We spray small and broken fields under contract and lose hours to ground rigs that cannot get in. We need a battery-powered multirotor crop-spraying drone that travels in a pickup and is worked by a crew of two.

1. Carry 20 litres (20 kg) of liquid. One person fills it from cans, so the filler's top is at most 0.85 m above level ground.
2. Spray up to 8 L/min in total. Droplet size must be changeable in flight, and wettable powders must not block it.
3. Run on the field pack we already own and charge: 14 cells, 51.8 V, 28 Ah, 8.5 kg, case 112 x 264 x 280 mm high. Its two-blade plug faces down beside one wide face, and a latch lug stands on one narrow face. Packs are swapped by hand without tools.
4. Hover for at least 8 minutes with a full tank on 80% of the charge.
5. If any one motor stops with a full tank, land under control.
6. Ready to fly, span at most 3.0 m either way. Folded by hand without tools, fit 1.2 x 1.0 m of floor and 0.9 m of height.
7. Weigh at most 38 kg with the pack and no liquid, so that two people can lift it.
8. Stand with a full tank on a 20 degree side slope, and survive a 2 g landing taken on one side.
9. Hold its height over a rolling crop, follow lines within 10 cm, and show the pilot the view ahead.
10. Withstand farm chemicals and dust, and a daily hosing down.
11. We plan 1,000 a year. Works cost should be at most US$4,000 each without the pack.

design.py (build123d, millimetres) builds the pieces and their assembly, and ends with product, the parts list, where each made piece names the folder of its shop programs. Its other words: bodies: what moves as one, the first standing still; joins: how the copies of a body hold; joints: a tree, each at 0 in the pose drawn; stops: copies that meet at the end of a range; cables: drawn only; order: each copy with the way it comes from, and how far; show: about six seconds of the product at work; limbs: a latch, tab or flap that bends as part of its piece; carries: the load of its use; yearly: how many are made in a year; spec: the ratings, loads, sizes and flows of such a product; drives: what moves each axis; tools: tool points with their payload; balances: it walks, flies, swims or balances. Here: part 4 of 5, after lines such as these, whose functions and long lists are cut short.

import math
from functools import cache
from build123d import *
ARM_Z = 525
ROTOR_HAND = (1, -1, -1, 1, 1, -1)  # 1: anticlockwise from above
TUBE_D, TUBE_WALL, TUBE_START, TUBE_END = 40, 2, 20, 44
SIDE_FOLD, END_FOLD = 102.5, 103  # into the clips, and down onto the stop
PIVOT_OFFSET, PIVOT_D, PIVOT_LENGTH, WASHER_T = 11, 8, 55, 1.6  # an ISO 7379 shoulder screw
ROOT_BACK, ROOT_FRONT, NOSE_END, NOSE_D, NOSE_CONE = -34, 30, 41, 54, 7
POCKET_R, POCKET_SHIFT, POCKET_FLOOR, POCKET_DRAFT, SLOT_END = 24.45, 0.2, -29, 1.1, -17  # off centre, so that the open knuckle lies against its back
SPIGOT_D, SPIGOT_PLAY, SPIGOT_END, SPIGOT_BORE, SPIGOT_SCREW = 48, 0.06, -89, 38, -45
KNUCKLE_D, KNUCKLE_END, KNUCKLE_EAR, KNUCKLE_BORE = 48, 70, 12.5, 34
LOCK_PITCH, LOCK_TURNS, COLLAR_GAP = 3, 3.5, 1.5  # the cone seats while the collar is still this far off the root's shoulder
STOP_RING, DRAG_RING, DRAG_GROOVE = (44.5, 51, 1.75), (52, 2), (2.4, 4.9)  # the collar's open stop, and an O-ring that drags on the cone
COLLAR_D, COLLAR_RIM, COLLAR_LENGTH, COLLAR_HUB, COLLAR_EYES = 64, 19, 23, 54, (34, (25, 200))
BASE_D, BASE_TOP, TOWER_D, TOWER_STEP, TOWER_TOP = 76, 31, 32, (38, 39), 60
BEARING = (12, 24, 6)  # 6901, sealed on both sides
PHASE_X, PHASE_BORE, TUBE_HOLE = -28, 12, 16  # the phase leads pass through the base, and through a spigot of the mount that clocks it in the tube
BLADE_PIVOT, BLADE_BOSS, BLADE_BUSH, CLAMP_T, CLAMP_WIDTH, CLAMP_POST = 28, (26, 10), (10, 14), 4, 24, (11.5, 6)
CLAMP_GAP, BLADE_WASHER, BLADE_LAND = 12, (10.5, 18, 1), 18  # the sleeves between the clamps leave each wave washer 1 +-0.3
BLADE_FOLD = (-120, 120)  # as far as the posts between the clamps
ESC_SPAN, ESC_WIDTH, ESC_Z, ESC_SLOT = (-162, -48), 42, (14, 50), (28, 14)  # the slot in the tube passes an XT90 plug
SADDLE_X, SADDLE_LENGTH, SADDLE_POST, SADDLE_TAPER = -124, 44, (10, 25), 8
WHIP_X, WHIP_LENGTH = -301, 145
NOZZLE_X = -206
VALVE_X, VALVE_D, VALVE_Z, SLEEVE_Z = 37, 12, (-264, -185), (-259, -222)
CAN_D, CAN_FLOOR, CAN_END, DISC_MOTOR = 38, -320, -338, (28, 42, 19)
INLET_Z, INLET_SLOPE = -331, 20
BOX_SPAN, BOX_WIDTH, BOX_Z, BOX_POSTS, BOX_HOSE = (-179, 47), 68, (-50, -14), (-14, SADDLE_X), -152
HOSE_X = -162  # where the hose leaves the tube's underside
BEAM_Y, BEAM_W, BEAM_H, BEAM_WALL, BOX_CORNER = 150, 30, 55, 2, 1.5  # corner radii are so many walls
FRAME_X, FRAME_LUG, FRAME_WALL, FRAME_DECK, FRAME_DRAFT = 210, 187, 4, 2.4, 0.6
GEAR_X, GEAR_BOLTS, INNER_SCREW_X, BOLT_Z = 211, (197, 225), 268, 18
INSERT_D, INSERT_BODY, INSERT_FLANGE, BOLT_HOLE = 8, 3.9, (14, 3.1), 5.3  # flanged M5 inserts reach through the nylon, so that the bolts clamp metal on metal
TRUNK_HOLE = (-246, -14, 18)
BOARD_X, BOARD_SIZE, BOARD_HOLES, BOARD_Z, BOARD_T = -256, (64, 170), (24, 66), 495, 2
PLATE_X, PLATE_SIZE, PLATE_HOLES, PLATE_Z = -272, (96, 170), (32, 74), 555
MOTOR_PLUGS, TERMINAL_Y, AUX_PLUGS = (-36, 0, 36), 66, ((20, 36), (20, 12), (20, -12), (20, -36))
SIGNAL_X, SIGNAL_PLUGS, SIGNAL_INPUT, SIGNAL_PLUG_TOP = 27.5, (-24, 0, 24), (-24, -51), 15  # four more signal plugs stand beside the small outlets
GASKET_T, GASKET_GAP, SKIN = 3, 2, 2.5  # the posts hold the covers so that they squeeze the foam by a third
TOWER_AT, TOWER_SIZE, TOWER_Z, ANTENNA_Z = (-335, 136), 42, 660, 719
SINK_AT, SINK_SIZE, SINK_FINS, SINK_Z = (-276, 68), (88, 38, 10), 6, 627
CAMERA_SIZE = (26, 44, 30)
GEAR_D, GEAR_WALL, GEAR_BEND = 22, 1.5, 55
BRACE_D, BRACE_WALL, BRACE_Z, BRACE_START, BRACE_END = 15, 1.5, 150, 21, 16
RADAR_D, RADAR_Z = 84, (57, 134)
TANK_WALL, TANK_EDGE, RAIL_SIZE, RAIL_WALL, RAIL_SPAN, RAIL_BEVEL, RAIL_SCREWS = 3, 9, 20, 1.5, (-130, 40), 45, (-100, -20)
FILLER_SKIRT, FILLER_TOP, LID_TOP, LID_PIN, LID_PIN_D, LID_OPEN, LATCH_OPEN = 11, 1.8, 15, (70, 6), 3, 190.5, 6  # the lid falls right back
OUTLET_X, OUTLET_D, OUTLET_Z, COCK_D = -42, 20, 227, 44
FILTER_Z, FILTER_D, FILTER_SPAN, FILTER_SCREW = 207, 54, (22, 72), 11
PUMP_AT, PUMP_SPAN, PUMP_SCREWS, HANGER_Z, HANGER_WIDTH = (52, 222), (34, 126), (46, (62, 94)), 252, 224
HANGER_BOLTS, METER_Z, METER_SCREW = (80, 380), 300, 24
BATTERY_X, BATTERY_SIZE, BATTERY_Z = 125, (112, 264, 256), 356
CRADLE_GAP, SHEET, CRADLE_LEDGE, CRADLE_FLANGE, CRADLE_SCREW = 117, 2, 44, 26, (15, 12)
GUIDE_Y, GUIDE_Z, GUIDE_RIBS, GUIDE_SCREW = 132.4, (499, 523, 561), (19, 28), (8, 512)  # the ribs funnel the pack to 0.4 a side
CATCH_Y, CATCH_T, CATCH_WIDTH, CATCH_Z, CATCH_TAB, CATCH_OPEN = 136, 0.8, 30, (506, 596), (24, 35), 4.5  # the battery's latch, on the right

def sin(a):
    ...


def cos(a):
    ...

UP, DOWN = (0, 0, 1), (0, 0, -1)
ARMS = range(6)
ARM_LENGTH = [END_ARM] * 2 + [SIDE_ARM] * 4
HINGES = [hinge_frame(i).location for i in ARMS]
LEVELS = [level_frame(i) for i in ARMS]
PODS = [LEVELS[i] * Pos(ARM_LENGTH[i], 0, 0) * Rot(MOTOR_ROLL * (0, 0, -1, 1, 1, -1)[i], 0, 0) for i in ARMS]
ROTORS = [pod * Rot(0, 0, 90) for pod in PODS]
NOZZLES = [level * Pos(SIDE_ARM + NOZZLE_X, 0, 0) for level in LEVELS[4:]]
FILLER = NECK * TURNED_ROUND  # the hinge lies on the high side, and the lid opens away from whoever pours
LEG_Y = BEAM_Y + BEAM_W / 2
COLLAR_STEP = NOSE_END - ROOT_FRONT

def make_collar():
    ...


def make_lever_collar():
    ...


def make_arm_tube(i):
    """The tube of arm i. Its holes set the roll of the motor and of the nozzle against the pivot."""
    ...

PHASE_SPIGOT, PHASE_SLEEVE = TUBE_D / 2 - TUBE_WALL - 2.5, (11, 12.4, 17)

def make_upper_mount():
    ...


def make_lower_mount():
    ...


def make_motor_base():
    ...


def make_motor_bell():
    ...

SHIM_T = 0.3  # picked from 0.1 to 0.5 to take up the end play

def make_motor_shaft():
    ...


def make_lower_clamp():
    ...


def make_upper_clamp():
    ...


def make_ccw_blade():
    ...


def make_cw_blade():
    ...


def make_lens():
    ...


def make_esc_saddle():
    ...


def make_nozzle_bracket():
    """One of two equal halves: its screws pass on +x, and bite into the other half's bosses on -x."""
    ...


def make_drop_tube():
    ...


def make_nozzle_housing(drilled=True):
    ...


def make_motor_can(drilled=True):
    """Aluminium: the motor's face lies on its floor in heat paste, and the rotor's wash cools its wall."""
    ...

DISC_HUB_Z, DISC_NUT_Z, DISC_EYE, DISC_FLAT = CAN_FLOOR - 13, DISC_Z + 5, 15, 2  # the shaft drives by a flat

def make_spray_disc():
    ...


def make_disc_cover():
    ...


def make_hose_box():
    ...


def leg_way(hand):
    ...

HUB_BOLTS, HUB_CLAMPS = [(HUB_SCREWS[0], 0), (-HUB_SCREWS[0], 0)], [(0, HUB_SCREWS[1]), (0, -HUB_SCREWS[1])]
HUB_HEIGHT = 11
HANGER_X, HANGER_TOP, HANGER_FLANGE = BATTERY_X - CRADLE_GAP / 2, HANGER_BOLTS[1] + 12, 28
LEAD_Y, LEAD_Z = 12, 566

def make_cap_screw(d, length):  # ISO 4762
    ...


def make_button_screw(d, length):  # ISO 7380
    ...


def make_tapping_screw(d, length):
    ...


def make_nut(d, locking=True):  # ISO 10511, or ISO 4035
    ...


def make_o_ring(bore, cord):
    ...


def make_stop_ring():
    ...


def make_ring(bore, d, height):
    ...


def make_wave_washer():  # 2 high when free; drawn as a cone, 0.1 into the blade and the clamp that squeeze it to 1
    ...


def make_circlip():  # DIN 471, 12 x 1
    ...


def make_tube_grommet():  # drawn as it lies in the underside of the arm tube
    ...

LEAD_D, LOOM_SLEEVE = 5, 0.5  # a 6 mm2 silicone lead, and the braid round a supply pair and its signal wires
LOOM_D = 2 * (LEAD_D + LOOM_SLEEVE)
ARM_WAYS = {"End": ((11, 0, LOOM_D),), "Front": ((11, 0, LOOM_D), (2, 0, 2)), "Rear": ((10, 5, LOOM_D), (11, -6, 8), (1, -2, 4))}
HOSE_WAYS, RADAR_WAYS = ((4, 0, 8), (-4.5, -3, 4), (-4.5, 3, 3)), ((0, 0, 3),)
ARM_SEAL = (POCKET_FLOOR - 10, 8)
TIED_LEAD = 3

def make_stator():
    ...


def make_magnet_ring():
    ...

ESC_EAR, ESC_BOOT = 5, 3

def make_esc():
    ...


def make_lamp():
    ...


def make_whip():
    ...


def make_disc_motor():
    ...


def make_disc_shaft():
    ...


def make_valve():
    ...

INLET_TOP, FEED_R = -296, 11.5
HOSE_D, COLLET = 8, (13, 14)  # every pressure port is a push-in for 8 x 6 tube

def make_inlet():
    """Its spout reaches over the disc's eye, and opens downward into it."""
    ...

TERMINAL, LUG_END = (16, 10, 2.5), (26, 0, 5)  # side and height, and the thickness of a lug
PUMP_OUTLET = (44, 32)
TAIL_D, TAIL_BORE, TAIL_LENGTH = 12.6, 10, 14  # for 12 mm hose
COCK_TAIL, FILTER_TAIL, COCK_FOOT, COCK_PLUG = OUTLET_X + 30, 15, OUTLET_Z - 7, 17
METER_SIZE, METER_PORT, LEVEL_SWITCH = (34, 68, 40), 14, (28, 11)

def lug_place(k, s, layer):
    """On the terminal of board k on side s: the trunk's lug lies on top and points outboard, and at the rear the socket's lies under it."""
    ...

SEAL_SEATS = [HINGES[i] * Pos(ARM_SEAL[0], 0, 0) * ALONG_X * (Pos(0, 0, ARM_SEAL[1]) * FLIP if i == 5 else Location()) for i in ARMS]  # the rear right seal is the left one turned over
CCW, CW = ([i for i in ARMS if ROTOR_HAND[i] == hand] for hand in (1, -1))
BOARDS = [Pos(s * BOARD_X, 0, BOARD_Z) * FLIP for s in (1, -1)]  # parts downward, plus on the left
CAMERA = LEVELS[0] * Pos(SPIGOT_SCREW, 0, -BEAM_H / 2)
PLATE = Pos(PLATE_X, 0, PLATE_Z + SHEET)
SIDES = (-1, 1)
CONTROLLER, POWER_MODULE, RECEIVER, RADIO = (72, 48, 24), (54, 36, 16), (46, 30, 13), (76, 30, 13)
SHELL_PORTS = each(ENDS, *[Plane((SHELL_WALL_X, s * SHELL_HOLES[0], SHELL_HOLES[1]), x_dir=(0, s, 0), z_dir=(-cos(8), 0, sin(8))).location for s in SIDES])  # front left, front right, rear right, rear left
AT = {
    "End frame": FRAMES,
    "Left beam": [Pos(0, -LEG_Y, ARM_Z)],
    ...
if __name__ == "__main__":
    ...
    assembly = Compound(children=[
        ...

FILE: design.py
        *[at * make_stop_ring() for at in AT["Stop ring"]],  # Stop ring
        *[at * make_lever_collar() for at in AT["Lever collar"]],  # Lever collar
        *[at * make_collar() for at in AT["Collar"]],  # Collar
        *[at * make_o_ring(*DRAG_RING) for at in AT["Drag ring"]],  # Drag ring
        *[at * make_arm_tube(0) for at in AT["End tube"]],  # End tube
        *[at * make_arm_tube(2) for at in AT["Front left tube"]],  # Front left tube
        *[at * make_arm_tube(3) for at in AT["Front right tube"]],  # Front right tube
        *[at * make_arm_tube(4) for at in AT["Rear left tube"]],  # Rear left tube
        *[at * make_arm_tube(5) for at in AT["Rear right tube"]],  # Rear right tube
        *[at * make_tube_grommet() for at in AT["Tube grommet"]],  # Tube grommet
        *[at * make_upper_mount() for at in AT["Upper mount"]],  # Upper mount
        *[at * make_ring(*PHASE_SLEEVE) for at in AT["Phase sleeve"]],  # Phase sleeve
        *[at * make_lower_mount() for at in AT["Lower mount"]],  # Lower mount
        *[at * make_cap_screw(4, 40) for at in AT["Mount screw"]],  # Mount screw
        *[at * make_motor_base() for at in AT["Motor base"]],  # Motor base
        *[at * make_stator() for at in AT["Stator"]],  # Stator
        *[at * make_ring(16.4, *BEARING[1:]) for at in AT["Bearing outer ring"]],  # Bearing outer ring
        *[at * make_ring(BEARING[0], 15.8, BEARING[2]) for at in AT["Bearing inner ring"]],  # Bearing inner ring
        *[at * make_motor_shaft() for at in AT["Motor shaft"]],  # Motor shaft
        *[at * make_ring(12.1, 16, SHIM_T) for at in AT["Shim"]],  # Shim
        *[at * make_circlip() for at in AT["Circlip"]],  # Circlip
        *[at * make_motor_bell() for at in AT["Motor bell"]],  # Motor bell
        *[at * make_magnet_ring() for at in AT["Magnet ring"]],  # Magnet ring
        *[at * make_lower_clamp() for at in AT["Lower clamp"]],  # Lower clamp
        *[at * make_upper_clamp() for at in AT["Upper clamp"]],  # Upper clamp
        *[at * make_ring(3.2, CLAMP_POST[1], CLAMP_GAP) for at in AT["Clamp post"]],  # Clamp post
        *[at * make_button_screw(3, 20) for at in AT["Post screw"]],  # Post screw
        *[at * make_button_screw(6, 30) for at in AT["Blade screw"]],  # Blade screw
        *[at * make_ring(6.1, BLADE_BUSH[0] - 0.05, CLAMP_GAP) for at in AT["Blade sleeve"]],  # Blade sleeve
        *[at * make_ring(*BLADE_BUSH, BLADE_BOSS[1]) for at in AT["Blade bush"]],  # Blade bush
        *[at * make_ring(*BLADE_WASHER) for at in AT["Blade washer"]],  # Blade washer
        *[at * make_wave_washer() for at in AT["Wave washer"]],  # Wave washer
        *[at * make_ccw_blade() for at in AT["CCW blade"]],  # CCW blade
        *[at * make_cw_blade() for at in AT["CW blade"]],  # CW blade
        *[at * make_esc() for at in AT["Speed controller"]],  # Speed controller
        *[at * make_esc_saddle() for at in AT["Controller saddle"]],  # Controller saddle
        *[at * make_tapping_screw(2.9, 16) for at in AT["Saddle screw"]],  # Saddle screw
        *[at * make_lamp() for at in AT["Lamp"]],  # Lamp
        *[at * make_lens() for at in AT["Lens"]],  # Lens
        *[at * make_whip() for at in AT["Whip antenna"]],  # Whip antenna
        *[at * make_nozzle_bracket() for at in AT["Nozzle bracket"]],  # Nozzle bracket
        *[at * make_tapping_screw(2.9, 16) for at in AT["Nozzle bracket screw"]],  # Nozzle bracket screw
        *[at * make_drop_tube() for at in AT["Drop tube"]],  # Drop tube
        *[at * make_nozzle_housing() for at in AT["Nozzle housing"]],  # Nozzle housing
        *[at * make_motor_can() for at in AT["Motor can"]],  # Motor can
        *[at * make_button_screw(3, 8) for at in AT["Can screw"]],  # Can screw
        *[at * make_disc_motor() for at in AT["Disc motor"]],  # Disc motor
        *[at * make_disc_shaft() for at in AT["Disc shaft"]],  # Disc shaft
        *[at * make_button_screw(3, 6) for at in AT["Disc motor screw"]],  # Disc motor screw
        *[at * make_spray_disc() for at in AT["Spray disc"]],  # Spray disc
        *[at * make_disc_cover() for at in AT["Disc cover"]],  # Disc cover
        *[at * make_nut(5) for at in AT["Disc nut"]],  # Disc nut
        *[at * make_valve() for at in AT["Valve"]],  # Valve
        *[at * make_ring(VALVE_D, 16, 4) for at in AT["Valve nut"]],  # Valve nut
        *[at * make_inlet() for at in AT["Inlet elbow"]],  # Inlet elbow
        *[at * make_hose_box() for at in AT["Hose box"]],  # Hose box
        *[at * make_tapping_screw(2.9, 9.5) for at in AT["Box screw"]],  # Box screw
    ])


# ================================================================ the product
BLACK, RED, DARK, ANODISED = "#2b2b2d plastic", "#f5402c plastic", "#2b2b2d paint", "black anodised aluminium"
NYLON, CAST = "PA6-GF30", "aluminium A380"


def made(name, material, finish, **more):
    return {name: {"folder": name.lower().replace(" ", "_"), "material": material, "finish": finish, **more}}


def bought(name, what, grams, finish=BLACK, material=None, **more):
    return {name: {"bought": what, "grams": grams, "finish": finish, **({"material": material} if material else {}), **more}}


def thread(d, a, b, male=False, pitch=None):
    return {"male": male, "d": d, "pitch": pitch or {3: 0.5, 4: 0.7, 5: 0.8, 6: 1, 8: 1.25, 12: 1.75}[d], "from": list(a), "to": list(b)}


# Nuts with a nylon insert lock themselves; every other machine screw and nut gets medium threadlocker
STANDARD = {
    "ISO4762 M4x12": ["Rail screw"], "ISO4762 M4x30": ["Hub screw"], "ISO4762 M4x40": ["Mount screw"],
    "ISO7380 M3x6": ["Disc motor screw"], "ISO7380 M3x8": ["Camera screw", "Can screw"], "ISO7380 M3x20": ["Post screw"],
    "ISO7380 M4x8": ["Pump screw", "Filter screw", "Meter screw", "Root screw"], "ISO7380 M4x10": ["Hanger screw", "Bracket screw"],
    "ISO7380 M4x12": ["Cradle screw", "Key screw"], "ISO7380 M4x25": ["Clip screw", "Guide screw"], "ISO7380 M4x30": ["Tee screw"], "ISO7380 M4x35": ["Leg bolt"],
    "ISO7380 M5x30": ["Socket screw"], "ISO7380 M5x40": ["Beam screw"], "ISO7380 M5x45": ["Gear bolt"], "ISO7380 M6x30": ["Blade screw"], "ISO7380 M6x45": ["Tank screw"],
    "ISO7380 M8x10": ["Front terminal screw"], "ISO7380 M8x12": ["Rear terminal screw"],
    "ISO10511 M4": ["Leg nut", "Tee nut", "Hanger nut"], "ISO7040 M5": ["Disc nut"], "ISO7040 M6": ["Pivot nut"], "ISO4035 M12": ["Antenna nut"], "ISO7089 M6": ["Pivot washer"],
    "TAPPING 2.9x9.5": ["Board screw", "Plate screw", "Box screw"], "TAPPING 2.9x16": ["Saddle screw", "Shell screw", "Nozzle bracket screw"],
    "TAPPING 3.5x13": ["Cover screw"], "TAPPING 3.5x22": ["Hub clamp screw"],
}
LOCK_THREAD = [thread(KNUCKLE_D, (0, 0, COLLAR_STEP), (0, 0, COLLAR_LENGTH), pitch=LOCK_PITCH)]
MOTOR_KIT, DISC_UNIT = "frameless outrunner motor 7820, 110 KV, 14S, 3 kW, N42SH in a steel ring, epoxy coated", "sealed brushless motor 2842 with PWM driver, 53 V 150 W, M5 shaft with a flat"
PUMP_UNIT, TUBE_STOCK = "brushless motor 53 V 150 W with diaphragm pump head, 5 L/min, 3.5 bar, PWM input, plug-in inlet, 8 mm push-in outlet", "carbon fibre tube 40 x 36, cut and drilled"
COCK_UNIT, RUBBER = "weld-on HDPE sump with quarter-turn plug valve, 12 mm hose tail", ("black rubber", "rubber EPDM")
PUMP_THREADS = lambda s: [thread(4, (PUMP_SCREWS[0] - PUMP_AT[0], s * y, HANGER_Z - PUMP_AT[1]), (PUMP_SCREWS[0] - PUMP_AT[0], s * y, HANGER_Z - PUMP_AT[1] - 8)) for y in PUMP_SCREWS[1]]
PIECES = {name: {"bought": size, "finish": "blackened stainless steel"} for size, names in STANDARD.items() for name in names}
for entry in (
    *[made(name, NYLON, BLACK) for name in ("End frame", "Brace tee", "Brace hub", "Lower shell", "CCW blade", "CW blade", "Controller saddle",
                                            "Nozzle bracket", "Nozzle housing", "Spray disc", "Disc cover", "Hose box", "Battery guide")],
    *[made(name, NYLON, BLACK, threads=LOCK_THREAD) for name in ("Collar", "Lever collar")],
    *[made(name, CAST, DARK) for name in ("Gear socket A", "Gear socket B", "Hinge root", "Upper mount", "Lower mount", "Motor base", "Motor bell", "Motor can")],
    made("Knuckle", CAST, DARK, threads=[thread(KNUCKLE_D, (NOSE_END, 0, 0), (KNUCKLE_END, 0, 0), True, LOCK_PITCH)]),
    *[made(name, "aluminium 6063-T6", DARK) for name in ("Left beam", "Right beam", "Tank rail", "Brace", "Drop tube")],
    made("Heat sink", "aluminium 6063-T6", ANODISED),
    made("Gear loop", "aluminium 6061-T6", DARK),
    *[made(name, "aluminium 5052-H32", DARK) for name in ("Battery cradle", "Pump hanger", "Socket plate", "Avionics plate", "Camera bracket", "Tank key")],
    made("Battery latch", "stainless spring steel 301", "steel", flexible=True),
    *[made(name, "aluminium 6061-T6", ANODISED) for name in ("Lower clamp", "Upper clamp")],
    made("Motor shaft", "stainless steel 420", "steel"),
    made("Arm clip", "TPU", BLACK),  # a hard grade, 64 Shore D
    made("Nose cover", "ASA", RED), made("Tail cover", "ASA", RED), made("Visor", "ASA", BLACK), made("Lens", "PC", "clear"),
    made("Tank", "HDPE", "#b4b6b6 plastic"), made("Filler collar", "HDPE", BLACK), made("Lid", "PP", BLACK),
    *[made(name, "foam", "black foam") for name in ("Cover gasket", "Shell gasket", "Plate gasket", "Lid seal")],  # closed-cell EPDM, ASTM D1056 2A1: 35 kPa at most for a quarter
    made("Power board", "FR4", "green"),
    bought("End tube", TUBE_STOCK + ", 467 long", 170, "#1e1e20 plastic", "carbon fibre"),
    *[bought(name, TUBE_STOCK + ", 702 long", 255, "#1e1e20 plastic", "carbon fibre") for name in ("Front left tube", "Front right tube", "Rear left tube", "Rear right tube")],
    bought("Stator", MOTOR_KIT, 410, "copper"), bought("Magnet ring", MOTOR_KIT, 143, "dark grey paint"),
    {name: {"bought": "BEARING 6901"} for name in ("Bearing outer ring", "Bearing inner ring")},
    bought("Rivet nut", "blind rivet nut M4, reduced head, sheet 0.5-3, steel", 1.1, "zinc steel", "zinc steel", threads=[thread(4, (0, 0, -6), (0, 0, -10.5))]),
    bought("Circlip", "shaft circlip DIN 471 12 x 1, groove 11.5 x 1.1", 0.5, "blackened spring steel", "spring steel"),
    bought("Rail nut", "blind rivet nut M6, reduced head, long, steel", 5.5, "blackened steel", "zinc steel", threads=[thread(6, (0, 0, -9), (0, 0, -RAIL_SIZE))]),
    bought("Frame insert", "flanged knurled press-in insert M5, stainless", 4.4, "steel", "stainless steel 303", threads=[thread(5, (0, 0, -INSERT_BODY), (0, 0, INSERT_FLANGE[1]))]),
    bought("Tube rivet", "blind rivet 4 x 10, countersunk, stainless, grip 5 to 6.5", 0.9, "steel", "stainless steel 304"),
    bought("Tee rivet", "blind rivet 4 x 10, dome, aluminium, grip 5 to 6.5", 0.4, ANODISED, "aluminium"),
    bought("Stop ring", "circlip without lugs for a 47 shaft, groove 44.5 x 1.85", 6.5, "blackened spring steel", "spring steel"),
    bought("Friction washer", "self-adhesive rubber washer 8 x 16 x 3.2, 80 Shore A", 0.6, *RUBBER),
    {"Drag ring": {"bought": "ORING 52x2", "material": "rubber EPDM"}, "Pump O-ring": {"bought": "ORING 10x2", "material": "rubber FKM"}},
    bought("Blade sleeve", "ground spacer sleeve 10 x 6.1 x 12, stainless", 4.6, "steel", "stainless steel 303"),
    bought("Blade bush", "knurled mould-in bush 10 x 14 x 10, bronze", 6.6, "brass", "phosphor bronze"),
    bought("Clamp post", "spacer 6 x 3.2 x 12, aluminium", 0.7, ANODISED, "aluminium 6061-T6"),
    bought("Pivot bolt", "shoulder bolt 8 x 55 with M6 thread, 12.9, zinc flake", 29, "blackened steel", "alloy steel 12.9", threads=[thread(6, (0, 0, -2.6), (0, 0, -11), True)]),
    bought("Blade washer", "thin nylon washer 10.5 x 18 x 1", 0.2, "white plastic", "PA6"),
    bought("Wave washer", "light wave spring 10.5 x 18 x 0.4, free height 2, 70 N a mm", 0.7, "steel", "stainless spring steel 301", flexible=True),
    bought("Shim", "precision shim 12 x 16 x 0.3, stainless", 0.2, "steel", "stainless steel 304"),
    bought("Crush tube", "crush tube 8 x 5.3, 28 long", 2.1, "aluminium", "aluminium 6061-T6"),
    bought("Lid pin", "hinge pin 3 x 45 with a knurled end, stainless", 2.5, "steel", "stainless steel 304"),
    bought("Breather", "two-way duckbill and umbrella valve for a 12 mm hole, opens at 20 mbar", 1, *RUBBER),
    bought("Speed controller", "potted field-oriented speed controller 14S 80 A, PWM input, 12 V 0.5 A lamp output, finned aluminium case, lead boot with three 80 A bullet sockets", 190, "#3a3a3c paint", "aluminium"),
    bought("Lamp", "LED navigation lamp 12 V 2 W", 15, "aluminium"),
    bought("Whip antenna", "whip antenna 2.4 GHz on a saddle foot, with lead", 18),
    bought("RTK antenna", "helical GNSS antenna, M12 stud", 35, threads=[thread(12, (0, 0, 0), (0, 0, -12), True)]),
    bought("Disc motor", DISC_UNIT, 95, "aluminium", threads=[thread(3, (0, s * DISC_MOTOR[2] / 2, CAN_FLOOR), (0, s * DISC_MOTOR[2] / 2, CAN_FLOOR + 6)) for s in SIDES]),
    bought("Disc shaft", DISC_UNIT, 25, "steel", threads=[thread(5, (0, 0, DISC_NUT_Z + 2), (0, 0, DISC_NUT_Z - 7.5), True)]),
    bought("Valve", "in-line anti-drip check valve, 8 mm push-in, M12 x 1 bulkhead body", 12, material="acetal (POM)", threads=[thread(VALVE_D, (0, 0, SLEEVE_Z[0] + 3), (0, 0, VALVE_Z[0] + 1), True, 1)]),
    bought("Valve nut", "knurled ring M12 x 1, 16 x 4", 0.5, material="acetal (POM)", threads=[thread(VALVE_D, (0, 0, 0), (0, 0, 4), pitch=1)]),
    bought("Inlet elbow", "8 mm push-in elbow, 70 degrees, with a 7 mm side-outlet spout", 5, material="PA6"),
    bought("Right pump", PUMP_UNIT, 330, threads=PUMP_THREADS(1)), bought("Left pump", PUMP_UNIT, 330, threads=PUMP_THREADS(-1)), bought("Pump rotor", PUMP_UNIT, 58, "blackened steel"),
    bought("Filter", "suction filter 50 mesh with a 12 mm hose tail, two plug-in ports and a foot", 85, material="PP",
           threads=[thread(4, (PUMP_SCREWS[0], s * FILTER_SCREW, HANGER_Z), (PUMP_SCREWS[0], s * FILTER_SCREW, HANGER_Z - 8)) for s in SIDES]),
    bought("Flow meter", "twin flow meter 0.2 to 6 L/min, 12 V, two pulse outputs, 8 mm push-in ports", 110, threads=[thread(4, (0, s * METER_SCREW, 0), (9, s * METER_SCREW, 0)) for s in SIDES]),
    bought("Tank cock", COCK_UNIT, 14, "#b4b6b6 plastic", "HDPE"), bought("Cock plug", COCK_UNIT, 4, material="PP"),
    bought("Level switch", "capacitive liquid level switch 12 V, potted, self-adhesive", 12),
    bought("Shell grommet", "split multi-hole grommet 22 for a 2.5 wall, ways 8, 4 and 3", 3, *RUBBER),
    bought("Radar grommet", "split grommet 22 for a 2.5 wall, way 3", 3.5, *RUBBER), bought("Blind grommet", "blind grommet 22 for a 2.5 wall", 3.5, *RUBBER),
    *[bought(f"{arm} arm seal", "split sealing insert for a 38 duct, 8 thick, 40 Shore A, ways " + ", ".join(f"{d:g}" for *_, d in ways), 10, *RUBBER) for arm, ways in ARM_WAYS.items()],
    bought("Trunk grommet", "cable sleeve 18 x 14 for a 6 wall", 1.8, *RUBBER), bought("Tube grommet", "grommet 16 x 13 for a 2 wall", 0.5, *RUBBER),
    bought("Phase sleeve", "cable sleeve 11 x 0.7, 17 long", 0.5, *RUBBER),
    bought("Tank bumper", "self-adhesive rubber bumper 20 x 14", 4, *RUBBER), *[bought(name, "cable tie 100 x 4", 0.5, material="PA6") for name in ("Leg tie", "Brace tie")],
    bought("Radar", "terrain radar 24 GHz, 12 V 3 W, CAN", 260, threads=[thread(4, (x, y, BRACE_Z - HUB_HEIGHT), (x, y, BRACE_Z - HUB_HEIGHT - 11)) for x, y in HUB_BOLTS]),
    bought("Camera", "FPV camera 12 V 2 W", 45, "#48484a plastic", threads=[thread(3, (0, s * CAMERA_SIZE[1] / 2, 0), (0, s * (CAMERA_SIZE[1] / 2 - 7), 0)) for s in SIDES]),
    bought("Battery", "lithium battery pack in a hard case with a latch lug, 14S 51.8 V 28 Ah 25C, with protection board, fuse, thermistor and switch", 8500, "#4a4a4c plastic"),
    bought("Battery socket", "two-pole blade socket 400 A, contacts float 1 mm, anti-spark, 25 mm2 silicone leads", 130),
    bought("Flight controller", "sprayer flight controller with IMU, barometer, 12 PWM outputs, CAN, two flow inputs, a level input and current-limited ports, 12 V 5 W", 110, "aluminium"),
    bought("Power module", "power module 60 V to 12 V 5 A with fuse", 55, "aluminium"),
    bought("Receiver", "radio receiver 2.4 GHz, 12 V 1 W", 25), bought("Radio", "RTK receiver and data link, 12 V 3 W", 45, "aluminium"),
    bought("Motor fuse", "surface-mount ceramic fuse 80 A, 80 V DC, blows within 1 s at 390 A, breaks 5 kA", 6, "white plastic"),
    bought("Motor plug", "keyed plug pair XT90, 90 A", 15, "yellow plastic"), bought("Small plug", "keyed plug pair XT30, 15 A", 2, "yellow plastic"),  # only the socket of each pair is soldered to the board
    bought("Power terminal", "board terminal M8, 36 pins, 350 A", 20, "tin", "brass", threads=[thread(8, (0, 0, 0), (0, 0, TERMINAL[1]))]), bought("Cable lug", "crimp lug 16 to 25 mm2, M8", 12, "tin", "copper"),
):
    PIECES.update(entry)


def copies(name, which=None, per=None):
    """The names of a piece's copies: all, or the group number which of so many each."""
    count = len(AT[name])
    per = per or 1
    return [f"{name}-{k + 1}" for k in (range(count) if which is None else range(which * per, (which + 1) * per))]


def one(name, k=0):
    return f"{name}-{k + 1}"


def share(names, k, groups):
    """The k-th of so many equal shares of each piece's copies."""
    return [copy for name in names for copy in copies(name, k, len(AT[name]) // groups)]


def point(frame, *p):
    return [round(v, 3) for v in (frame * Pos(*p)).position]


def way(frame, *d):
    return [round(v, 6) for v in ((frame * Pos(*d)).position - frame.position).normalized()]


def place_of(copy):
    name, _, k = copy.rpartition("-")
    return AT[name][int(k) - 1]


ARM_NAMES = ("fore", "aft", "front left", "front right", "rear left", "rear right")
SIDE_NAMES = ("left", "right")
TUBES = copies("End tube") + [one(n.capitalize() + " tube") for n in ARM_NAMES[2:]]
ARM_SEALS = [copy for arm in ARM_WAYS for copy in copies(f"{arm} arm seal")]
COLLARS = copies("Lever collar") + copies("Collar")
BLADES = [copies("CCW blade", CCW.index(i), 2) if i in CCW else copies("CW blade", CW.index(i), 2) for i in ARMS]
POD_PIECES = ["Knuckle", "Friction washer", "Tube rivet", "Stop ring", "Upper mount", "Phase sleeve", "Lower mount", "Mount screw", "Motor base", "Stator", "Bearing outer ring", "Speed controller", "Controller saddle", "Saddle screw", "Lamp", "Lens"]
ROTOR_PIECES = ["Motor shaft", "Shim", "Circlip", "Motor bell", "Magnet ring", "Bearing inner ring", "Lower clamp", "Upper clamp", "Clamp post", "Post screw", "Blade screw", "Blade sleeve", "Blade washer", "Wave washer"]
NOZZLE_PIECES = ["Tube grommet", "Nozzle bracket", "Nozzle bracket screw", "Drop tube", "Nozzle housing", "Motor can", "Can screw", "Disc motor", "Disc motor screw", "Valve", "Valve nut", "Inlet elbow", "Hose box", "Box screw"]
BEAMS, PUMPS = ["Left beam-1", "Right beam-1"], ["Left pump-1", "Right pump-1"]
SHELL_GROMMETS = (["Radar grommet-1", "Blind grommet-1"], copies("Shell grommet"))
UNLOCKED = 360 * LOCK_TURNS
STOW_ROTOR, STOW_BLADE = 22, 85  # both blades lie back along a folding arm, and a little outboard

STOWED = [{f"{n} rotor": -STOW_ROTOR * hand * (i > 1), f"{n} blade 1": STOW_BLADE * hand, f"{n} blade 2": -STOW_BLADE * hand} for i, (n, hand) in enumerate(zip(ARM_NAMES, ROTOR_HAND))]
BODIES, JOINTS, STOPS, DRIVES, JOINS = {"frame": ["End frame-1"]}, [], [], [], []

for i, n in enumerate(ARM_NAMES):
    arm, rotor, fold, lock = f"{n} arm", f"{n} rotor", f"{n} fold", f"{n} lock"
    root, knuckle, base, shaft, bell = (one(name, i) for name in ("Hinge root", "Knuckle", "Motor base", "Motor shaft", "Motor bell"))
    extra = share((["Whip antenna"], NOZZLE_PIECES)[i > 3], i % 2, 2) if i > 1 else []
    BODIES |= {arm: [TUBES[i], *share(POD_PIECES, i, 6), *extra], f"{n} collar": [COLLARS[i], one("Drag ring", i)], rotor: share(ROTOR_PIECES, i, 6)}
    folded = END_FOLD if i < 2 else SIDE_FOLD
    JOINTS += [
        {"name": fold, "type": "hinge", "on": "frame", "moves": arm, "at": point(HINGES[i], 0, -PIVOT_OFFSET, 0), "axis": way(HINGES[i], *DOWN), "range": [0, folded],
         "after": {lock: UNLOCKED, **STOWED[i]}, "holds_by": [one("Friction washer", 2 * i), root]},
        {"name": lock, "type": "screw", "on": arm, "moves": f"{n} collar", "at": point(HINGES[i], NOSE_END, 0, 0), "axis": way(HINGES[i], 1, 0, 0), "pitch": LOCK_PITCH, "range": [0, UNLOCKED],
         "holds_by": [one("Drag ring", i), root]},
        {"name": rotor, "type": "hinge", "on": arm, "moves": rotor, "at": point(PODS[i], 0, 0, TOWER_TOP), "axis": way(PODS[i], *UP)}]
    STOPS += [{"joint": fold, "at": 0, "between": [knuckle, root]}, {"joint": fold, "at": folded, "between": [knuckle, root] if i < 2 else [TUBES[i], one("Arm clip", 1 - i % 2)]},
              {"joint": lock, "at": 0, "between": [COLLARS[i], root]}, {"joint": lock, "at": UNLOCKED, "between": [COLLARS[i], one("Stop ring", i)]}]
    DRIVES.append({"joint": rotor, "by": [one("Stator", i), one("Magnet ring", i)], "rated": 3.5, "peak": 6.5, "speed": 23700})  # 0.087 N m/A at 40 and 75 A; the blades take 3.2 N m in hover, and 6.5 at 3,950 rpm
    for k, copy in enumerate(BLADES[i]):
        BODIES[name := f"{n} blade {k + 1}"] = [copy, one("Blade bush", 2 * i + k)]
        JOINS.append([*BODIES[name], "overmould"])
        JOINTS.append({"name": name, "type": "hinge", "on": rotor, "moves": name, "at": point(place_of(copy), 0, 0, 0), "axis": way(ROTORS[i], 0, 0, ROTOR_HAND[i]), "range": list(BLADE_FOLD),
                       "holds_by": [copy, one("Wave washer", 2 * i + k)]})
    JOINS += [[one("Lamp", i), TUBES[i], "glue"], [one("Lens", i), TUBES[i], "glue"],  # set in neutral-curing silicone sealant, which a knife parts
              *[[rivet, host, "crimp"] for rivet in copies("Tube rivet", i, 2) for host in (knuckle, TUBES[i])], *[[washer, knuckle, "glue"] for washer in copies("Friction washer", i, 2)],
              [one("Stop ring", i), knuckle, "snap"], [ARM_SEALS[i], root, "press"], [one("Phase sleeve", i), one("Upper mount", i), "press"], [knuckle, TUBES[i], "glue"], [one("Stator", i), base, "glue"], [one("Magnet ring", i), bell, "glue"],
              [shaft, bell, "press"], [one("Circlip", i), shaft, "snap"], *[[one(name, i), TUBES[i], "clamp"] for name in ("Upper mount", "Lower mount", "Controller saddle", "Speed controller")],
              *[[ring, base, "press"] for ring in copies("Bearing outer ring", i, 2)], *[[ring, shaft, "press"] for ring in copies("Bearing inner ring", i, 2)]]

for k, side in enumerate(SIDE_NAMES):
    disc, pump = f"{side} disc", f"{side} pump"
    BODIES |= {disc: share(["Disc shaft", "Spray disc", "Disc cover", "Disc nut"], k, 2), pump: [one("Pump rotor", k)]}
    JOINTS += [{"name": disc, "type": "hinge", "on": f"rear {side} arm", "moves": disc, "at": point(NOZZLES[k], 0, 0, CAN_FLOOR), "axis": way(NOZZLES[k], *UP)},
               {"name": pump, "type": "hinge", "on": "frame", "moves": pump, "at": [PUMP_AT[0], SIDES[k] * PUMP_SPAN[1], PUMP_AT[1]], "axis": [0, SIDES[k], 0]}]
    DRIVES += [{"joint": disc, "by": [one("Disc motor", k), one("Disc shaft", k)], "rated": 0.1, "peak": 0.2, "speed": 60000}, {"joint": pump, "by": [PUMPS[k], one("Pump rotor", k)], "rated": 0.35, "peak": 0.6, "speed": 21000}]
    JOINS += [[one("Drop tube", k), one("Nozzle housing", k), "glue"], [one("Inlet elbow", k), one("Motor can", k), "glue"], [one("Disc cover", k), one("Spray disc", k), "weld"],
              *[[half, tube, "clamp"] for half in copies("Nozzle bracket", k, 2) for tube in (TUBES[4 + k], one("Drop tube", k))],
              *[[nut, BEAMS[k], "crimp"] for nut in share(["Rivet nut"], k, 2)],  # each folds up behind the wall as it is set
              [one("Radio", k), one("Heat sink", k), "glue"],  # by heat-conducting tape
              [one("Whip antenna", k), TUBES[2 + k], "glue"], [one("Heat sink", k), "Nose cover-1", "glue"], [one("Leg tie", k), "Gear loop-1", "tie"], [one("Brace tie", k), "Brace-1", "tie"],
              ["Tank-1", one("Tank rail", k), "rests"], [one("Rail nut", k), one("Tank rail", k), "crimp"], *[[copy, one("End frame", k), "press"] for copy in share(["Frame insert"], k, 2)],
              *[[copy, one("Power board", k), "solder"] for copy in share(["Motor plug", "Motor fuse", "Small plug", "Power terminal"], k, 2)], *[[copy, one("Lower shell", k), "snap"] for copy in SHELL_GROMMETS[k]],
              *[[one("Trunk grommet", n), BEAMS[k], "snap"] for n in (k, 3 - k)], *[[one(name, k), one("End frame", k), "glue"] for name in ("Cover gasket", "Shell gasket")]]
BODIES["lid"] = ["Lid-1", "Breather-1"]
JOINTS.append({"name": "lid", "type": "hinge", "on": "frame", "moves": "lid", "at": point(FILLER, 0, *LID_PIN), "axis": way(FILLER, -1, 0, 0), "range": [0, LID_OPEN], "after": {"latch": LATCH_OPEN}, "holds_by": "hand"})
STOPS.append({"joint": "lid", "at": LID_OPEN, "between": ["Lid-1", "Filler collar-1"]})
BODIES |= {"battery": ["Battery-1"], "cock": ["Cock plug-1"]}
JOINTS += [{"name": "battery", "type": "slide", "on": "frame", "moves": "battery", "at": [BATTERY_X, 0, BATTERY_Z], "axis": list(UP), "range": [0, GUIDE_Z[2] - BATTERY_Z], "after": {"battery latch": CATCH_OPEN},
            "comes_out": True, "holds_by": "hand"},
           {"name": "cock", "type": "hinge", "on": "frame", "moves": "cock", "at": [OUTLET_X, 0, OUTLET_Z], "axis": list(UP), "holds_by": ["Cock plug-1", "Tank cock-1"]}]
STOPS.append({"joint": "battery", "at": 0, "between": ["Battery-1", "Battery cradle-1"]})
JOINS += [[copy, host, "glue"] for copy, host in zip(copies("Tank bumper"), ["Left beam-1"] * 2 + ["Right beam-1"] * 2 + ["End frame-1", "Battery cradle-1"])]
JOINS += [[one(name), "Avionics plate-1", "glue"] for name in ("Flight controller", "Power module", "Receiver")]  # by damping foam tape
JOINS += [[tee, one("Gear loop", k // 2), "glue"] for k, tee in enumerate(copies("Brace tee"))]
JOINS += [[rivet, host, "crimp"] for k, rivet in enumerate(copies("Tee rivet")) for host in (one("Brace tee", k), one("Gear loop", k // 2))]
JOINS += [[brace, half, "clamp"] for brace in copies("Brace") for half in copies("Brace hub")]
JOINS += [["Visor-1", "Nose cover-1", "glue"], ["Filler collar-1", "Tank-1", "weld"], ["Lid pin-1", "Filler collar-1", "press"], ["Breather-1", "Lid-1", "snap"], ["Tank cock-1", "Tank-1", "weld"],
          ["Level switch-1", "Pump hanger-1", "glue"], ["Plate gasket-1", "Socket plate-1", "glue"], ["Lid seal-1", "Filler collar-1", "press"]]


# ---- Order of assembly
def put(names, come=UP, travel=40):
    """Steps for copies that each come from that direction of their own frame; those that come the same way share a step."""
    steps = {}
    for copy in [names] if isinstance(names, str) else names:
        steps.setdefault(tuple(way(place_of(copy), *come)), []).append(copy)
    return [{"put": group, "from": list(direction), "travel": travel} for direction, group in steps.items()]


def put_inside(names, travel):
    """Inserts and grommets that come into an end frame from above or below, and then along their own axes."""
    return [{"put": [copy], "path": [[travel * v for v in way(place_of(copy), *UP)], [0, 0, math.copysign(50, place_of(copy).position.Z - ARM_Z)]]} for copy in names]


def first(copy):
    return [{"put": [copy]}]


def unit(name, steps, direction, travel):
    return [{"group": name, "steps": steps}, {"put": ["@" + name], "from": list(direction), "travel": travel}]


def pair(names, direction, travel):
    return [{"put": names, "from": list(direction), "travel": travel}]


def motor_steps(i):
    """The shaft is pressed through the upper bearing while a tube, through the empty lower seat, backs its inner ring. The lower bearing follows, pressed on both rings at once."""
    up, c = way(PODS[i], *UP), lambda name, per=1: copies(name, i, per)
    rings = list(zip(c("Bearing outer ring", 2), c("Bearing inner ring", 2)))
    bell = first(one("Motor bell", i)) + put(c("Motor shaft"), UP, 60) + put(c("Magnet ring"), DOWN, 40)
    return (first(one("Motor base", i)) + pair(list(rings[1]), up, 15) + put(c("Stator")) + unit(f"bell {i + 1}", bell, up, 50)
            + pair(list(rings[0]), way(PODS[i], *DOWN), 15) + put(c("Shim"), DOWN, 10) + put(c("Circlip"), DOWN, 10))


def nozzle_steps(k):
    c, down = lambda name, per=1: copies(name, k, per), way(NOZZLES[k], *DOWN)
    can = (first(one("Motor can", k)) + pair(c("Disc motor") + c("Disc shaft"), way(NOZZLES[k], *UP), 100) + put(c("Disc motor screw", 2), UP, 35) + put(c("Inlet elbow"), (cos(INLET_SLOPE), 0, sin(INLET_SLOPE)), 15)
           + unit(f"disc {k + 1}", first(one("Spray disc", k)) + put(c("Disc cover"), UP, 20), down, 30) + put(c("Disc nut"), UP, 15))
    return first(one("Nozzle housing", k)) + put(c("Drop tube")) + put(c("Valve"), UP, 85) + put(c("Valve nut"), UP, 20) + unit(f"can {k + 1}", can, down, 20) + put(c("Can screw", 2), UP, 15)


def arm_steps(i):
    c, k, out = lambda name, per=1: copies(name, i, per), i % 2, way(PODS[i], 1, 0, 0)
    steps = (first(one("Knuckle", i)) + put(c("Friction washer", 2), UP, 10) + put(TUBES[i], (1, 0, 0), 60) + put(c("Tube rivet", 2), UP, 15)
             + unit(f"collar {i + 1}", first(COLLARS[i]) + put(c("Drag ring"), DOWN, 10), out, ARM_LENGTH[i] + 20) + put(c("Stop ring"), UP, ARM_LENGTH[i])
             + put(c("Lamp"), UP, 15) + put(c("Lens"), UP, 25) + put(c("Upper mount")) + put(c("Phase sleeve"), UP, 15) + put(c("Lower mount"), DOWN)
             + unit(f"motor {i + 1}", motor_steps(i), way(PODS[i], *UP), 30) + put(c("Mount screw", 4), UP, 65) + put(c("Controller saddle"), DOWN) + put(c("Speed controller"), UP, 60) + put(c("Saddle screw", 4), UP, 50))
    if i in (2, 3):
        steps += put(one("Whip antenna", k), DOWN, 50)
    if i > 3:
        halves = copies("Nozzle bracket", k, 2)
        steps += (put(copies("Tube grommet", k, 2), DOWN, 10) + put(halves[0], (0, -1, 0), 30) + unit(f"nozzle {k + 1}", nozzle_steps(k), way(NOZZLES[k], 0, 1, 0), 60) + put(halves[1], (0, -1, 0), 30) + put(copies("Nozzle bracket screw", k, 4))
                  + put(one("Hose box", k), DOWN) + put(copies("Box screw", k, 2)))
    return unit(f"arm {i + 1}", steps, out, 60) + put(c("Pivot bolt"), UP, 70) + put(c("Pivot washer"), UP, 12) + put(c("Pivot nut"), UP, 12)


def propeller_steps(i):
    c = lambda name: copies(name, i, 2)
    blades = [step for blade, bush in zip(BLADES[i], c("Blade bush")) for step in unit(blade.lower(), first(bush) + put(blade), way(ROTORS[i], *UP), 20)]
    return (put(one("Lower clamp", i), UP, 10) + put(c("Clamp post") + c("Blade sleeve"), UP, 15) + put(c("Blade washer"), UP, 15) + blades + put(c("Wave washer"), UP, 10)
            + put(one("Upper clamp", i), UP, 10) + put(c("Post screw") + c("Blade screw"), UP, 35))


def frame_steps(k):
    return first(one("End frame", k)) + put_inside(share(["Frame insert"], k, 2), 5)


def beam_steps(k):
    return unit(f"beam {k + 1}", first(BEAMS[k]) + put(share(["Rivet nut"], k, 2), UP, 12), (0, SIDES[k], 0), 40)


def gear_steps(k):
    sockets = [one("Gear socket A", k), one("Gear socket B", k)]
    steps = first(one("Gear loop", k)) + put(copies("Brace tee", k, 2), (1, 0, 0), 390) + put(copies("Tee rivet", k, 2), UP, 15)
    steps += put(sockets[0], tuple(-leg_way(1)), 45) + put(sockets[1], tuple(-leg_way(-1)), 45)
    return unit(f"gear {k + 1}", steps + put(copies("Leg bolt", k, 2)) + put(copies("Leg nut", k, 2), UP, 10), (0, SIDES[k], 0), 60)


def pump_steps(k):
    return unit(f"pump {k + 1}", [{"put": [PUMPS[k], one("Pump rotor", k)]}] + put(one("Pump O-ring", k), DOWN, 10), (0, SIDES[k], 0), 100)


def board_steps(k):
    steps = first(one("Power board", k)) + put(share(["Motor plug", "Motor fuse", "Small plug", "Power terminal"], k, 2), UP, 10)
    return unit(f"board {k + 1}", steps, DOWN, 60) + put(copies("Board screw", k, 4)) + [step for layer in range(k + 1) for step in put(copies("Cable lug", k + layer, 2))] + put(copies(("Front", "Rear")[k] + " terminal screw"))


ORDER = (
    frame_steps(0) + beam_steps(0) + beam_steps(1) + unit("tail frame", frame_steps(1), (1, 0, 0), 120) + put(copies("Crush tube"), UP, 30) + put(copies("Beam screw"), UP, 45) + put_inside(copies("Trunk grommet"), -9)
    + put("Socket plate-1", DOWN, 8) + put("Battery socket-1", (-1, 0, 0), 20) + put(copies("Socket screw"), UP, 35)
    + put("Battery cradle-1", DOWN, 70) + put("Battery cradle-2", DOWN, 70) + put(copies("Cradle screw"), UP, 14)
    + put(copies("Battery guide"), (0, -1, 0), 20) + put("Battery latch-1", (0, -1, 0), 30) + put(copies("Guide screw"), UP, 30)
    + gear_steps(0) + gear_steps(1) + put(copies("Gear bolt"), UP, 50)
    + [{"put": [copy], "path": [[16 * v for v in way(place_of(copy), 1, 0, 0)], [11 * v for v in way(place_of(copy), 1, 0, 0)], [0, 0, -160]]} for copy in copies("Brace")]
    + put(copies("Tee screw"), UP, 32) + put(copies("Tee nut"), UP, 10) + put("Brace hub-1", UP, 15) + put("Brace hub-2", UP, 15) + put(copies("Hub clamp screw"), UP, 25) + put("Radar-1", DOWN, 30) + put(copies("Hub screw"), UP, 32)
    + unit("pumps", first("Pump hanger-1") + put("Filter-1", DOWN, 20) + put(copies("Filter screw"), UP, 15) + pump_steps(0) + pump_steps(1) + put(copies("Pump screw"), UP, 15) + put("Level switch-1", UP, 15)
           + put("Flow meter-1", (1, 0, 0), 15) + put(copies("Meter screw"), UP, 15), (-1, 0, 0), 60) + put(copies("Hanger screw"), UP, 12) + put(copies("Hanger nut"), UP, 10)
    + put(copies("Arm clip"), (0, 1, 0), 20) + put(copies("Clip screw"), UP, 30) + put(copies("Tank rail"), UP, 20) + put(copies("Rail screw"), UP, 35) + put(copies("Rail nut"), UP, 35)
    + put(copies("Tank key"), UP, 20) + put(copies("Key screw"), UP, 30) + put(copies("Tank bumper"), DOWN, 10)
    + put(copies("Hinge root"), (1, 0, 0), 60) + put(copies("Root screw"), UP, 12) + put(ARM_SEALS[:5], UP, 85) + put(ARM_SEALS[5], DOWN, 85)
    + put("Camera bracket-1", DOWN, 15) + put("Bracket screw-1") + put("Camera-1", DOWN) + put(copies("Camera screw"), UP, 12)
    + board_steps(0) + board_steps(1) + put("Avionics plate-1") + put(copies("Plate screw"), UP, 15) + put(["Flight controller-1", "Power module-1", "Receiver-1"])
    + [step for i in ARMS for step in arm_steps(i)] + [{"put": copies("Leg tie") + copies("Brace tie"), "in_place": "tied"}] + put(copies("Cover gasket"), UP, 60) + put("Plate gasket-1", UP, 10) + put(copies("Shell gasket"), DOWN, 15)
    + unit("nose", first("Nose cover-1") + put("Visor-1", (-1, 0, 0), 60) + put(copies("Heat sink"), UP, 15) + put(copies("Radio"), UP, 80) + put(copies("RTK antenna"), UP, 20) + put(copies("Antenna nut"), UP, 110), UP, 70)
    + put("Tail cover-1", UP, 70) + put(copies("Cover screw"), UP, 110)
    + [step for k in (0, 1) for step in unit(f"shell {k + 1}", first(one("Lower shell", k)) + put(SHELL_GROMMETS[k], DOWN, 10), DOWN, 45)] + put(copies("Shell screw"), UP, 90)
    + unit("tank", first("Tank-1") + pair(["Tank cock-1", "Cock plug-1"], DOWN, 10) + put("Filler collar-1", UP, 20) + put("Lid seal-1", UP, 15) + put("Lid-1", UP, 30) + put("Lid pin-1", UP, 50) + put("Breather-1", DOWN, 10), UP, 460)
    + put(copies("Tank screw"), UP, 50) + [step for i in ARMS for step in propeller_steps(i)] + put("Battery-1", UP, 340))


# ---- Cables and hoses
# Supply: battery 51.8 V, 28 Ah, with its own fuse; 135 A in hover with a full tank, 390 A for seconds -> 400 A socket -> two 25 mm2 leads -> rear board -> two 16 mm2 leads in the beams -> front board.
#   A board takes 201 A at most by its 350 A terminals, and feeds three speed controllers by 80 A fuses, 90 A XT90 plugs and 6 mm2 pairs (22 A in hover, 63 A for seconds).
#   Each controller drives its stator by three 6 mm2 phase leads with bullet plugs (37 A in hover, 75 A for seconds), and lights its lamp from a 12 V output of its own.
#   The rear board feeds both pumps and both disc motors (3 A each at most) by 5 A fuses and XT30 plugs; each has its driver built in.
#   The front board feeds the power module likewise; its 12 V 5 A rail runs the flight controller, whose current-limited ports feed receiver, radios, camera, radar, flow meter and level switch.
# Signals: each of the ten drives has a PWM line of its own. Eight-core leads take them from the flight controller to the front board, and through the left beam to the rear board; there each
#   passes a resistor to a sealed two-pole plug, and joins its drive's supply pair in one sleeve. No bus and no 12 V run into an arm. The motors have no brake or encoder.
#   The flow meter's lead runs through the right beam to the controller's two flow inputs, the level switch's through the left beam to its level input, and the radar's to its CAN port.
# Stop: the radio disarms all drives, and the battery's own switch cuts the supply.
# Slack: each root's seal grips its leads, the braided ones on a band of glue-lined shrink tube. They pass 22 from the pivot and need 40 more when folded; two loose turns in the tube hold 52.
# The suction hose is soft silicone with a screw clip at each end, and the lugs are varnished once they are tight; neither is drawn
WORLD, AFT, AHEAD = Location(), (1, 0, 0), (-1, 0, 0)
PLUG_TOP, SMALL_TOP, SIGNAL_TOP, LOW_RUN = BOARD_T + 24, BOARD_T + 16, BOARD_T + SIGNAL_PLUG_TOP, 444
COIL_START, COIL_R, COIL_PITCH, COIL_TURNS = 66, 12, 95, 2


def at_(frame, body, p, d):
    return [body, point(frame, *p), way(frame, *d)]


def cable(d, *stations, finish="black rubber"):
    return {"d": d, "finish": finish, "through": list(stations)}


def on_frame(frame, *stations):
    return [at_(frame, "frame", p, d) for p, d in stations]


def run(*stations):
    return on_frame(WORLD, *stations)


def back(stations):
    """The same way, from its other end."""
    return [[body, p, [-v for v in d]] for body, p, d in reversed(stations)]


def plug(k, x, y, top):
    """Down out of a plug of board k; y is the aircraft's."""
    return on_frame(BOARDS[k], ((x, -y, top), UP))


def through_arm(i, lane, start=0):
    """From the spigot's mouth through its seal and past the pivot, then in loose turns from the angle start along the tube."""
    _, y, z = (HINGES[i].inverse() * SEAL_SEATS[i] * Pos(*lane[:2])).position
    angles = range(start, start + 360 * COIL_TURNS + 1, 60)
    coil = [((COIL_START + (a - start) / 360 * COIL_PITCH, COIL_R * cos(a), COIL_R * sin(a)), (COIL_PITCH / math.tau, -COIL_R * sin(a), COIL_R * cos(a))) for a in angles]
    coil.append(((COIL_START + (COIL_TURNS + 0.2) * COIL_PITCH, 0.9 * COIL_R * cos(start + 30), 0.9 * COIL_R * sin(start + 30)), AFT))
    return on_frame(HINGES[i], ((SPIGOT_END + 6, y - 10, z), (1, 0.15, 0)), ((ARM_SEAL[0], y, z), AFT), ((POCKET_FLOOR, y, z), AFT)) + [at_(HINGES[i], f"{ARM_NAMES[i]} arm", p, d) for p, d in [((0, y, z), AFT), ((TUBE_START, y, z), AFT), *coil]]


def on_pod(i, *stations):
    return [at_(PODS[i], f"{ARM_NAMES[i]} arm", p, d) for p, d in stations]


def window(i, y=0, z=-14):
    """Up through the deck's window toward arm i."""
    return on_frame(LEVELS[i], ((SPIGOT_END - 17, y, z), (0.75, 0, 0.66)))


def into_shell(grommet, lane):
    return on_frame(grommet, ((*lane[:2], -2), UP), ((*lane[:2], SKIN + 2), UP))


def into_beam(sx, s, z, lane, x=0):
    """Out through a trunk grommet, so far above and beside its middle, and along the beam."""
    return run(((sx * (x - TRUNK_HOLE[0]), s * (BEAM_Y - 1), ARM_Z + TRUNK_HOLE[1] + z), (-sx * 0.2, s, 0.05)), ((sx * (GEAR_X + 4), s * (LEG_Y + 3 - abs(x)), ARM_Z + lane), (-sx, 0, 0)))


def up_to_avionics(x, y, socket_y, half):
    """Up through the nose's middle window, into a unit's front socket."""
    return run(((x, y, ARM_Z - 8), UP), ((x, y, ARM_Z + 20), UP)) + on_frame(PLATE, ((-half, socket_y, 6), AFT))


CABLES = []
for i in ARMS:
    k, sy = int(i in (1, 4, 5)), (0, 0, -1, 1, -1, 1)[i]
    sx = SIDES[k]
    low = run(((sx * 271, sy * 57, LOW_RUN), (sx * 0.55, sy * 0.83, 0)) if sy else ((sx * 282, 0, LOW_RUN), (sx, 0, 0)))
    rise = run(((sx * 296, sy * 86, 478), (sx * 0.25, sy * 0.35, 0.9))) if sy else run(((sx * 316, 0, 480), (sx * 0.45, 0, 0.9)))
    lane = ARM_WAYS["Rear" if i > 3 else "End"][0]
    sleeve = rise + window(i) + through_arm(i, lane, -50 * sy * (i > 3)) + on_pod(i, ((SADDLE_X - ESC_SLOT[0] / 2, 0, ESC_BOOT + 7), AFT))
    CABLES.append(cable(LOOM_D, *plug(k, 0, sy * MOTOR_PLUGS[2], PLUG_TOP), *low, *sleeve))
    CABLES.append(cable(2, *plug(k, -SIGNAL_X, sy * SIGNAL_PLUGS[2], SIGNAL_TOP), *plug(k, -SIGNAL_X, sy * SIGNAL_PLUGS[2], PLUG_TOP + 2), *low * k, *sleeve))
    CABLES += [cable(LEAD_D, *on_pod(i, ((SADDLE_X + ESC_SLOT[0] / 2 - 1, y, ESC_BOOT + 7 + z), AFT), ((-80, y, z - 6), (1, 0, -0.25)), ((PHASE_X - 22, y, z - 7), (1, 0, 0.1)),
                                ((PHASE_X - z, y, PHASE_SPIGOT), UP), ((PHASE_X - z, y, TOWER_STEP[1] - 2), UP))) for y, z in ((2.6, -1.5), (-2.6, -1.5), (0, 3))]
    CABLES.append(cable(2, *on_pod(i, ((SADDLE_X + 6, 0, ESC_BOOT), DOWN), ((SADDLE_X + 22, 9, -10), AFT), ((TUBE_END - 8, 9, -10), AFT))))
CABLES.append(cable(16, *run(*[((x, 0, OUTLET_Z), AFT) for x in (COCK_TAIL - TAIL_LENGTH, FILTER_TAIL + TAIL_LENGTH)]), finish="clear"))  # cock to filter
for k, s in enumerate(SIDES):
    i, colour, grommet = 4 + k, ("red rubber", "black rubber")[k], AT["Shell grommet"][k]
    on_nozzle = lambda *stations: [at_(NOZZLES[k], f"{ARM_NAMES[i]} arm", p, d) for p, d in stations]
    front, rear = (on_frame(lug_place(n, s, n), (LUG_END, AFT)) + into_beam(SIDES[n], s, -2, -4) for n in (0, 1))
    CABLES.append(cable(8.5, *front, *back(rear), finish=colour))
    CABLES.append(cable(10, *run(((FRAME_X + 1, s * LEAD_Y, LEAD_Z), AFT), ((302, s * LEAD_Y, LEAD_Z), AFT), ((334, s * 11, ARM_Z + 6), DOWN), ((337, s * 14, 500), (0.1, s * 0.4, -0.9)), ((333, s * 46, 480), (-0.5, s * 0.85, -0.15))),
                        *back(on_frame(lug_place(1, s, 0), (LUG_END, AFT), ((44, 0, 5), AFT))), finish=colour))
    # liquid: pump, meter, arm, valve, disc
    CABLES.append(cable(HOSE_D, *run(((PUMP_AT[0] + PUMP_OUTLET[1], s * PUMP_OUTLET[0], PUMP_AT[1]), AFT), ((106, s * 30, 240), (-0.1, -s * 0.6, 0.8)), ((HANGER_X + 21, s * METER_PORT, METER_Z - 30), (-0.3, -s * 0.1, 1))), finish="clear"))
    CABLES.append(cable(HOSE_D, *run(((HANGER_X + 44, s * METER_PORT, METER_Z + 8), AFT), ((180, s * 55, 335), (0.6, s * 0.3, 0.7)), ((190, s * 81, 428), UP)), *into_shell(grommet, HOSE_WAYS[0]), *run(((262, s * 88, 462), (1, s * 0.15, 0.25))),
                        *window(i, 9.5 * s, -25), *through_arm(i, ARM_WAYS["Rear"][1], 50 * s),
                        *on_pod(i, ((NOZZLE_X + 8, 4, -2), (1, 0, -0.1)), ((HOSE_X, 0, -19), (0.5, 0, -1)), ((BOX_HOSE, 0, BOX_Z[0]), (0.1, 0, -1))),
                        *on_nozzle(((VALVE_X + 4, 0, -130), (-0.2, 0, -1)), ((VALVE_X, 0, VALVE_Z[1]), DOWN)), finish="clear"))
    CABLES.append(cable(HOSE_D, *on_nozzle(((VALVE_X, 0, VALVE_Z[0]), DOWN), ((VALVE_X, 0, INLET_TOP), DOWN)), finish="clear"))
    # disc motor and pump, each with its signal wires
    to_disc = (run(((286, s * 54, 459), (0.55, s * 0.83, 0)), ((305, s * 82, 478), (0.3, s * 0.35, 0.9))) + window(i, 0, 3) + through_arm(i, ARM_WAYS["Rear"][2], 180)
               + on_nozzle(((-26, -9 * s, -6), AFT), ((0, 0, -22), (0.2, 0, -1)), ((0, 0, -60), DOWN), ((0, 0, CAN_FLOOR + DISC_MOTOR[1]), DOWN)))
    to_pump = (run(((258, s * 18, 456), (-1, s * 0.4, 0)), ((240, s * 52, 456), (-0.3, s, 0))) + back(into_shell(grommet, HOSE_WAYS[1]))
               + run(((198, s * 72, 432), DOWN), ((182, s * 95, 330), (-0.6, s * 0.15, -0.7)), ((PUMP_AT[0] + 22.5, s * 112, PUMP_AT[1]), (-1, 0, -0.2))))
    for (x, y), sleeve in zip(AUX_PLUGS, (to_disc, to_pump)):
        CABLES += [cable(4, *plug(1, x, s * y, SMALL_TOP), *sleeve), cable(2, *plug(1, SIGNAL_X, s * y, SIGNAL_TOP), *sleeve)]
    # level switch on the left and flow meter on the right, straight to the flight controller
    sensor = run(((HANGER_X + METER_SIZE[0], 0, METER_Z), AFT)) if k else run(((HANGER_X - 8, 0, METER_Z + 20), UP), ((HANGER_X + 8, -3, 340), (1, -0.25, 0)))
    CABLES.append(cable(3, *sensor, *run(((178, s * 40, 338), (0.7, s * 0.3, 0.6)), ((192, s * 68, 432), UP)), *into_shell(grommet, HOSE_WAYS[2]), *run(((249, s * 98, 478), (0.1, s * 0.6, 0.8))),
                        *into_beam(1, s, 3.6, 3, 3.6), *back(into_beam(-1, s, 3.6, 3, 3.6)), *run(((-266, s * 110, 492), (-0.6, -s * 0.7, -0.3)), ((-320, s * 48, 486), (-0.5, -s, 0))),
                        *up_to_avionics(-343, s * 12, s * 17, CONTROLLER[0] / 2)))
    # whip and RTK antennas, radios, receiver and 12 V
    over = run(*[((-314, 0, 576), (0, -1, 0))] * (s < 0), ((-311, s * 82, 565), (0.2, s, -0.2)))
    CABLES.append(cable(2, *on_frame(PLATE, ((-RECEIVER[0] / 2, 62 + 4 * s, 6), AHEAD)), *over, *on_frame(LEVELS[2 + k], ((SPIGOT_END - 10, 0, 20), (0.5, 0, -0.85))),
                        *through_arm(2 + k, ARM_WAYS["Front"][1], 180), *on_pod(2 + k, ((WHIP_X - 30, 0, 0), AFT), ((WHIP_X, 0, TUBE_WALL + 2 - TUBE_D / 2), (0.3, 0, -1)))))
    CABLES.append(cable(3, *run(((TOWER_AT[0], s * TOWER_AT[1], TOWER_Z - 12), DOWN), ((TOWER_AT[0] + 8, s * 105, 594), (0.2, -s, 0)), ((SINK_AT[0] - 25, s * (SINK_AT[1] + 8), SINK_Z - RADIO[2]), UP))))
    CABLES.append(cable(3, *run(((SINK_AT[0] + 20, s * SINK_AT[1], SINK_Z - RADIO[2]), DOWN), ((PLATE_X + 16, s * 12, PLATE_Z + SHEET + CONTROLLER[2]), DOWN))))
    CABLES.append(cable(3, *on_frame(PLATE, ((10, s * (62 - (POWER_MODULE, RECEIVER)[k][1] / 2), 7), (0, -s, 0)), ((10, s * CONTROLLER[1] / 2, 7), (0, -s, 0)))))
CABLES += [
    cable(4, *plug(0, *AUX_PLUGS[2], SMALL_TOP), *run(((-262, -17, 456), AHEAD), ((-318, -13, 480), (-0.5, 0, 0.85)), ((-329, -12, ARM_Z), UP), ((-326, -36, 563), (0.2, -1, 0.2))), *on_frame(PLATE, ((-POWER_MODULE[0] / 2, -62, 6), AFT))),  # to the power module
    cable(3, *run(((6 - RADAR_D / 2, -4, RADAR_Z[1]), (-0.3, 0, 1)), ((-48, -18, BRACE_Z + 9), (-0.5, -0.8, 0.3))),
          *[station for d, ties in ((BRACE_D, AT["Brace tie"]), (GEAR_D, AT["Leg tie"][::-1])) for tie in ties for station in on_frame(tie, ((-(d + TIED_LEAD) / 2, 0, 2), UP))],
          *run(((-201, -140, 440), (0.15, 0.8, 0.5)), ((-200, -96, 454), (-0.2, 1, 0))), *into_shell(SHELL_PORTS[0], RADAR_WAYS[0]),
          *run(((-250, -62, 460), (-0.7, 0.7, 0)), ((-296, -26, 466), (-1, 0.45, 0.2))), *up_to_avionics(-337, -12, -12, CONTROLLER[0] / 2)),  # radar
    cable(3, *on_frame(CAMERA, ((-CAMERA_SIZE[0] / 2 - 3, 0, -8), (-1, 0, 0.3))), *run(((-378, 15.5, 486.5), (1, 0.2, -0.05)), ((-356, 17, 482), AFT)), *up_to_avionics(-337, 12, 12, CONTROLLER[0] / 2)),  # camera
    cable(4, *plug(0, *SIGNAL_INPUT, SIGNAL_TOP), *run(((-294, -32, 460), (-0.7, 0.7, 0)), ((-322, -9, 484), (-0.5, 0.2, 0.85))), *up_to_avionics(-329, -7, 0, CONTROLLER[0] / 2)),  # PWM, front board
    cable(4, *plug(1, *SIGNAL_INPUT, SIGNAL_TOP), *run(((237, -64, 462), (0.4, -1, 0)), ((246, -92, 486), (0.1, -0.6, 0.8))), *into_beam(1, -1, 4.1, 3), *back(into_beam(-1, -1, 4.1, 3)),
          *run(((-268, -113, 491), (-0.6, 0.7, -0.3)), ((-316, -40, 486), (-0.4, 1, 0))), *up_to_avionics(-337, -7, -6, CONTROLLER[0] / 2)),  # PWM, rear board
]

SPIN = lambda turns: {f"{n} rotor": 360 * turns * ROTOR_HAND[i] for i, n in enumerate(ARM_NAMES)}
SPRAY = lambda turns: {f"{side} {what}": 360 * turns for side in SIDE_NAMES for what in ("disc", "pump")}
FOLD = lambda arms, share: {f"{ARM_NAMES[i]} fold": share * (END_FOLD if i < 2 else SIDE_FOLD) for i in arms}
STOW = {joint: angle for pose in STOWED for joint, angle in pose.items()}
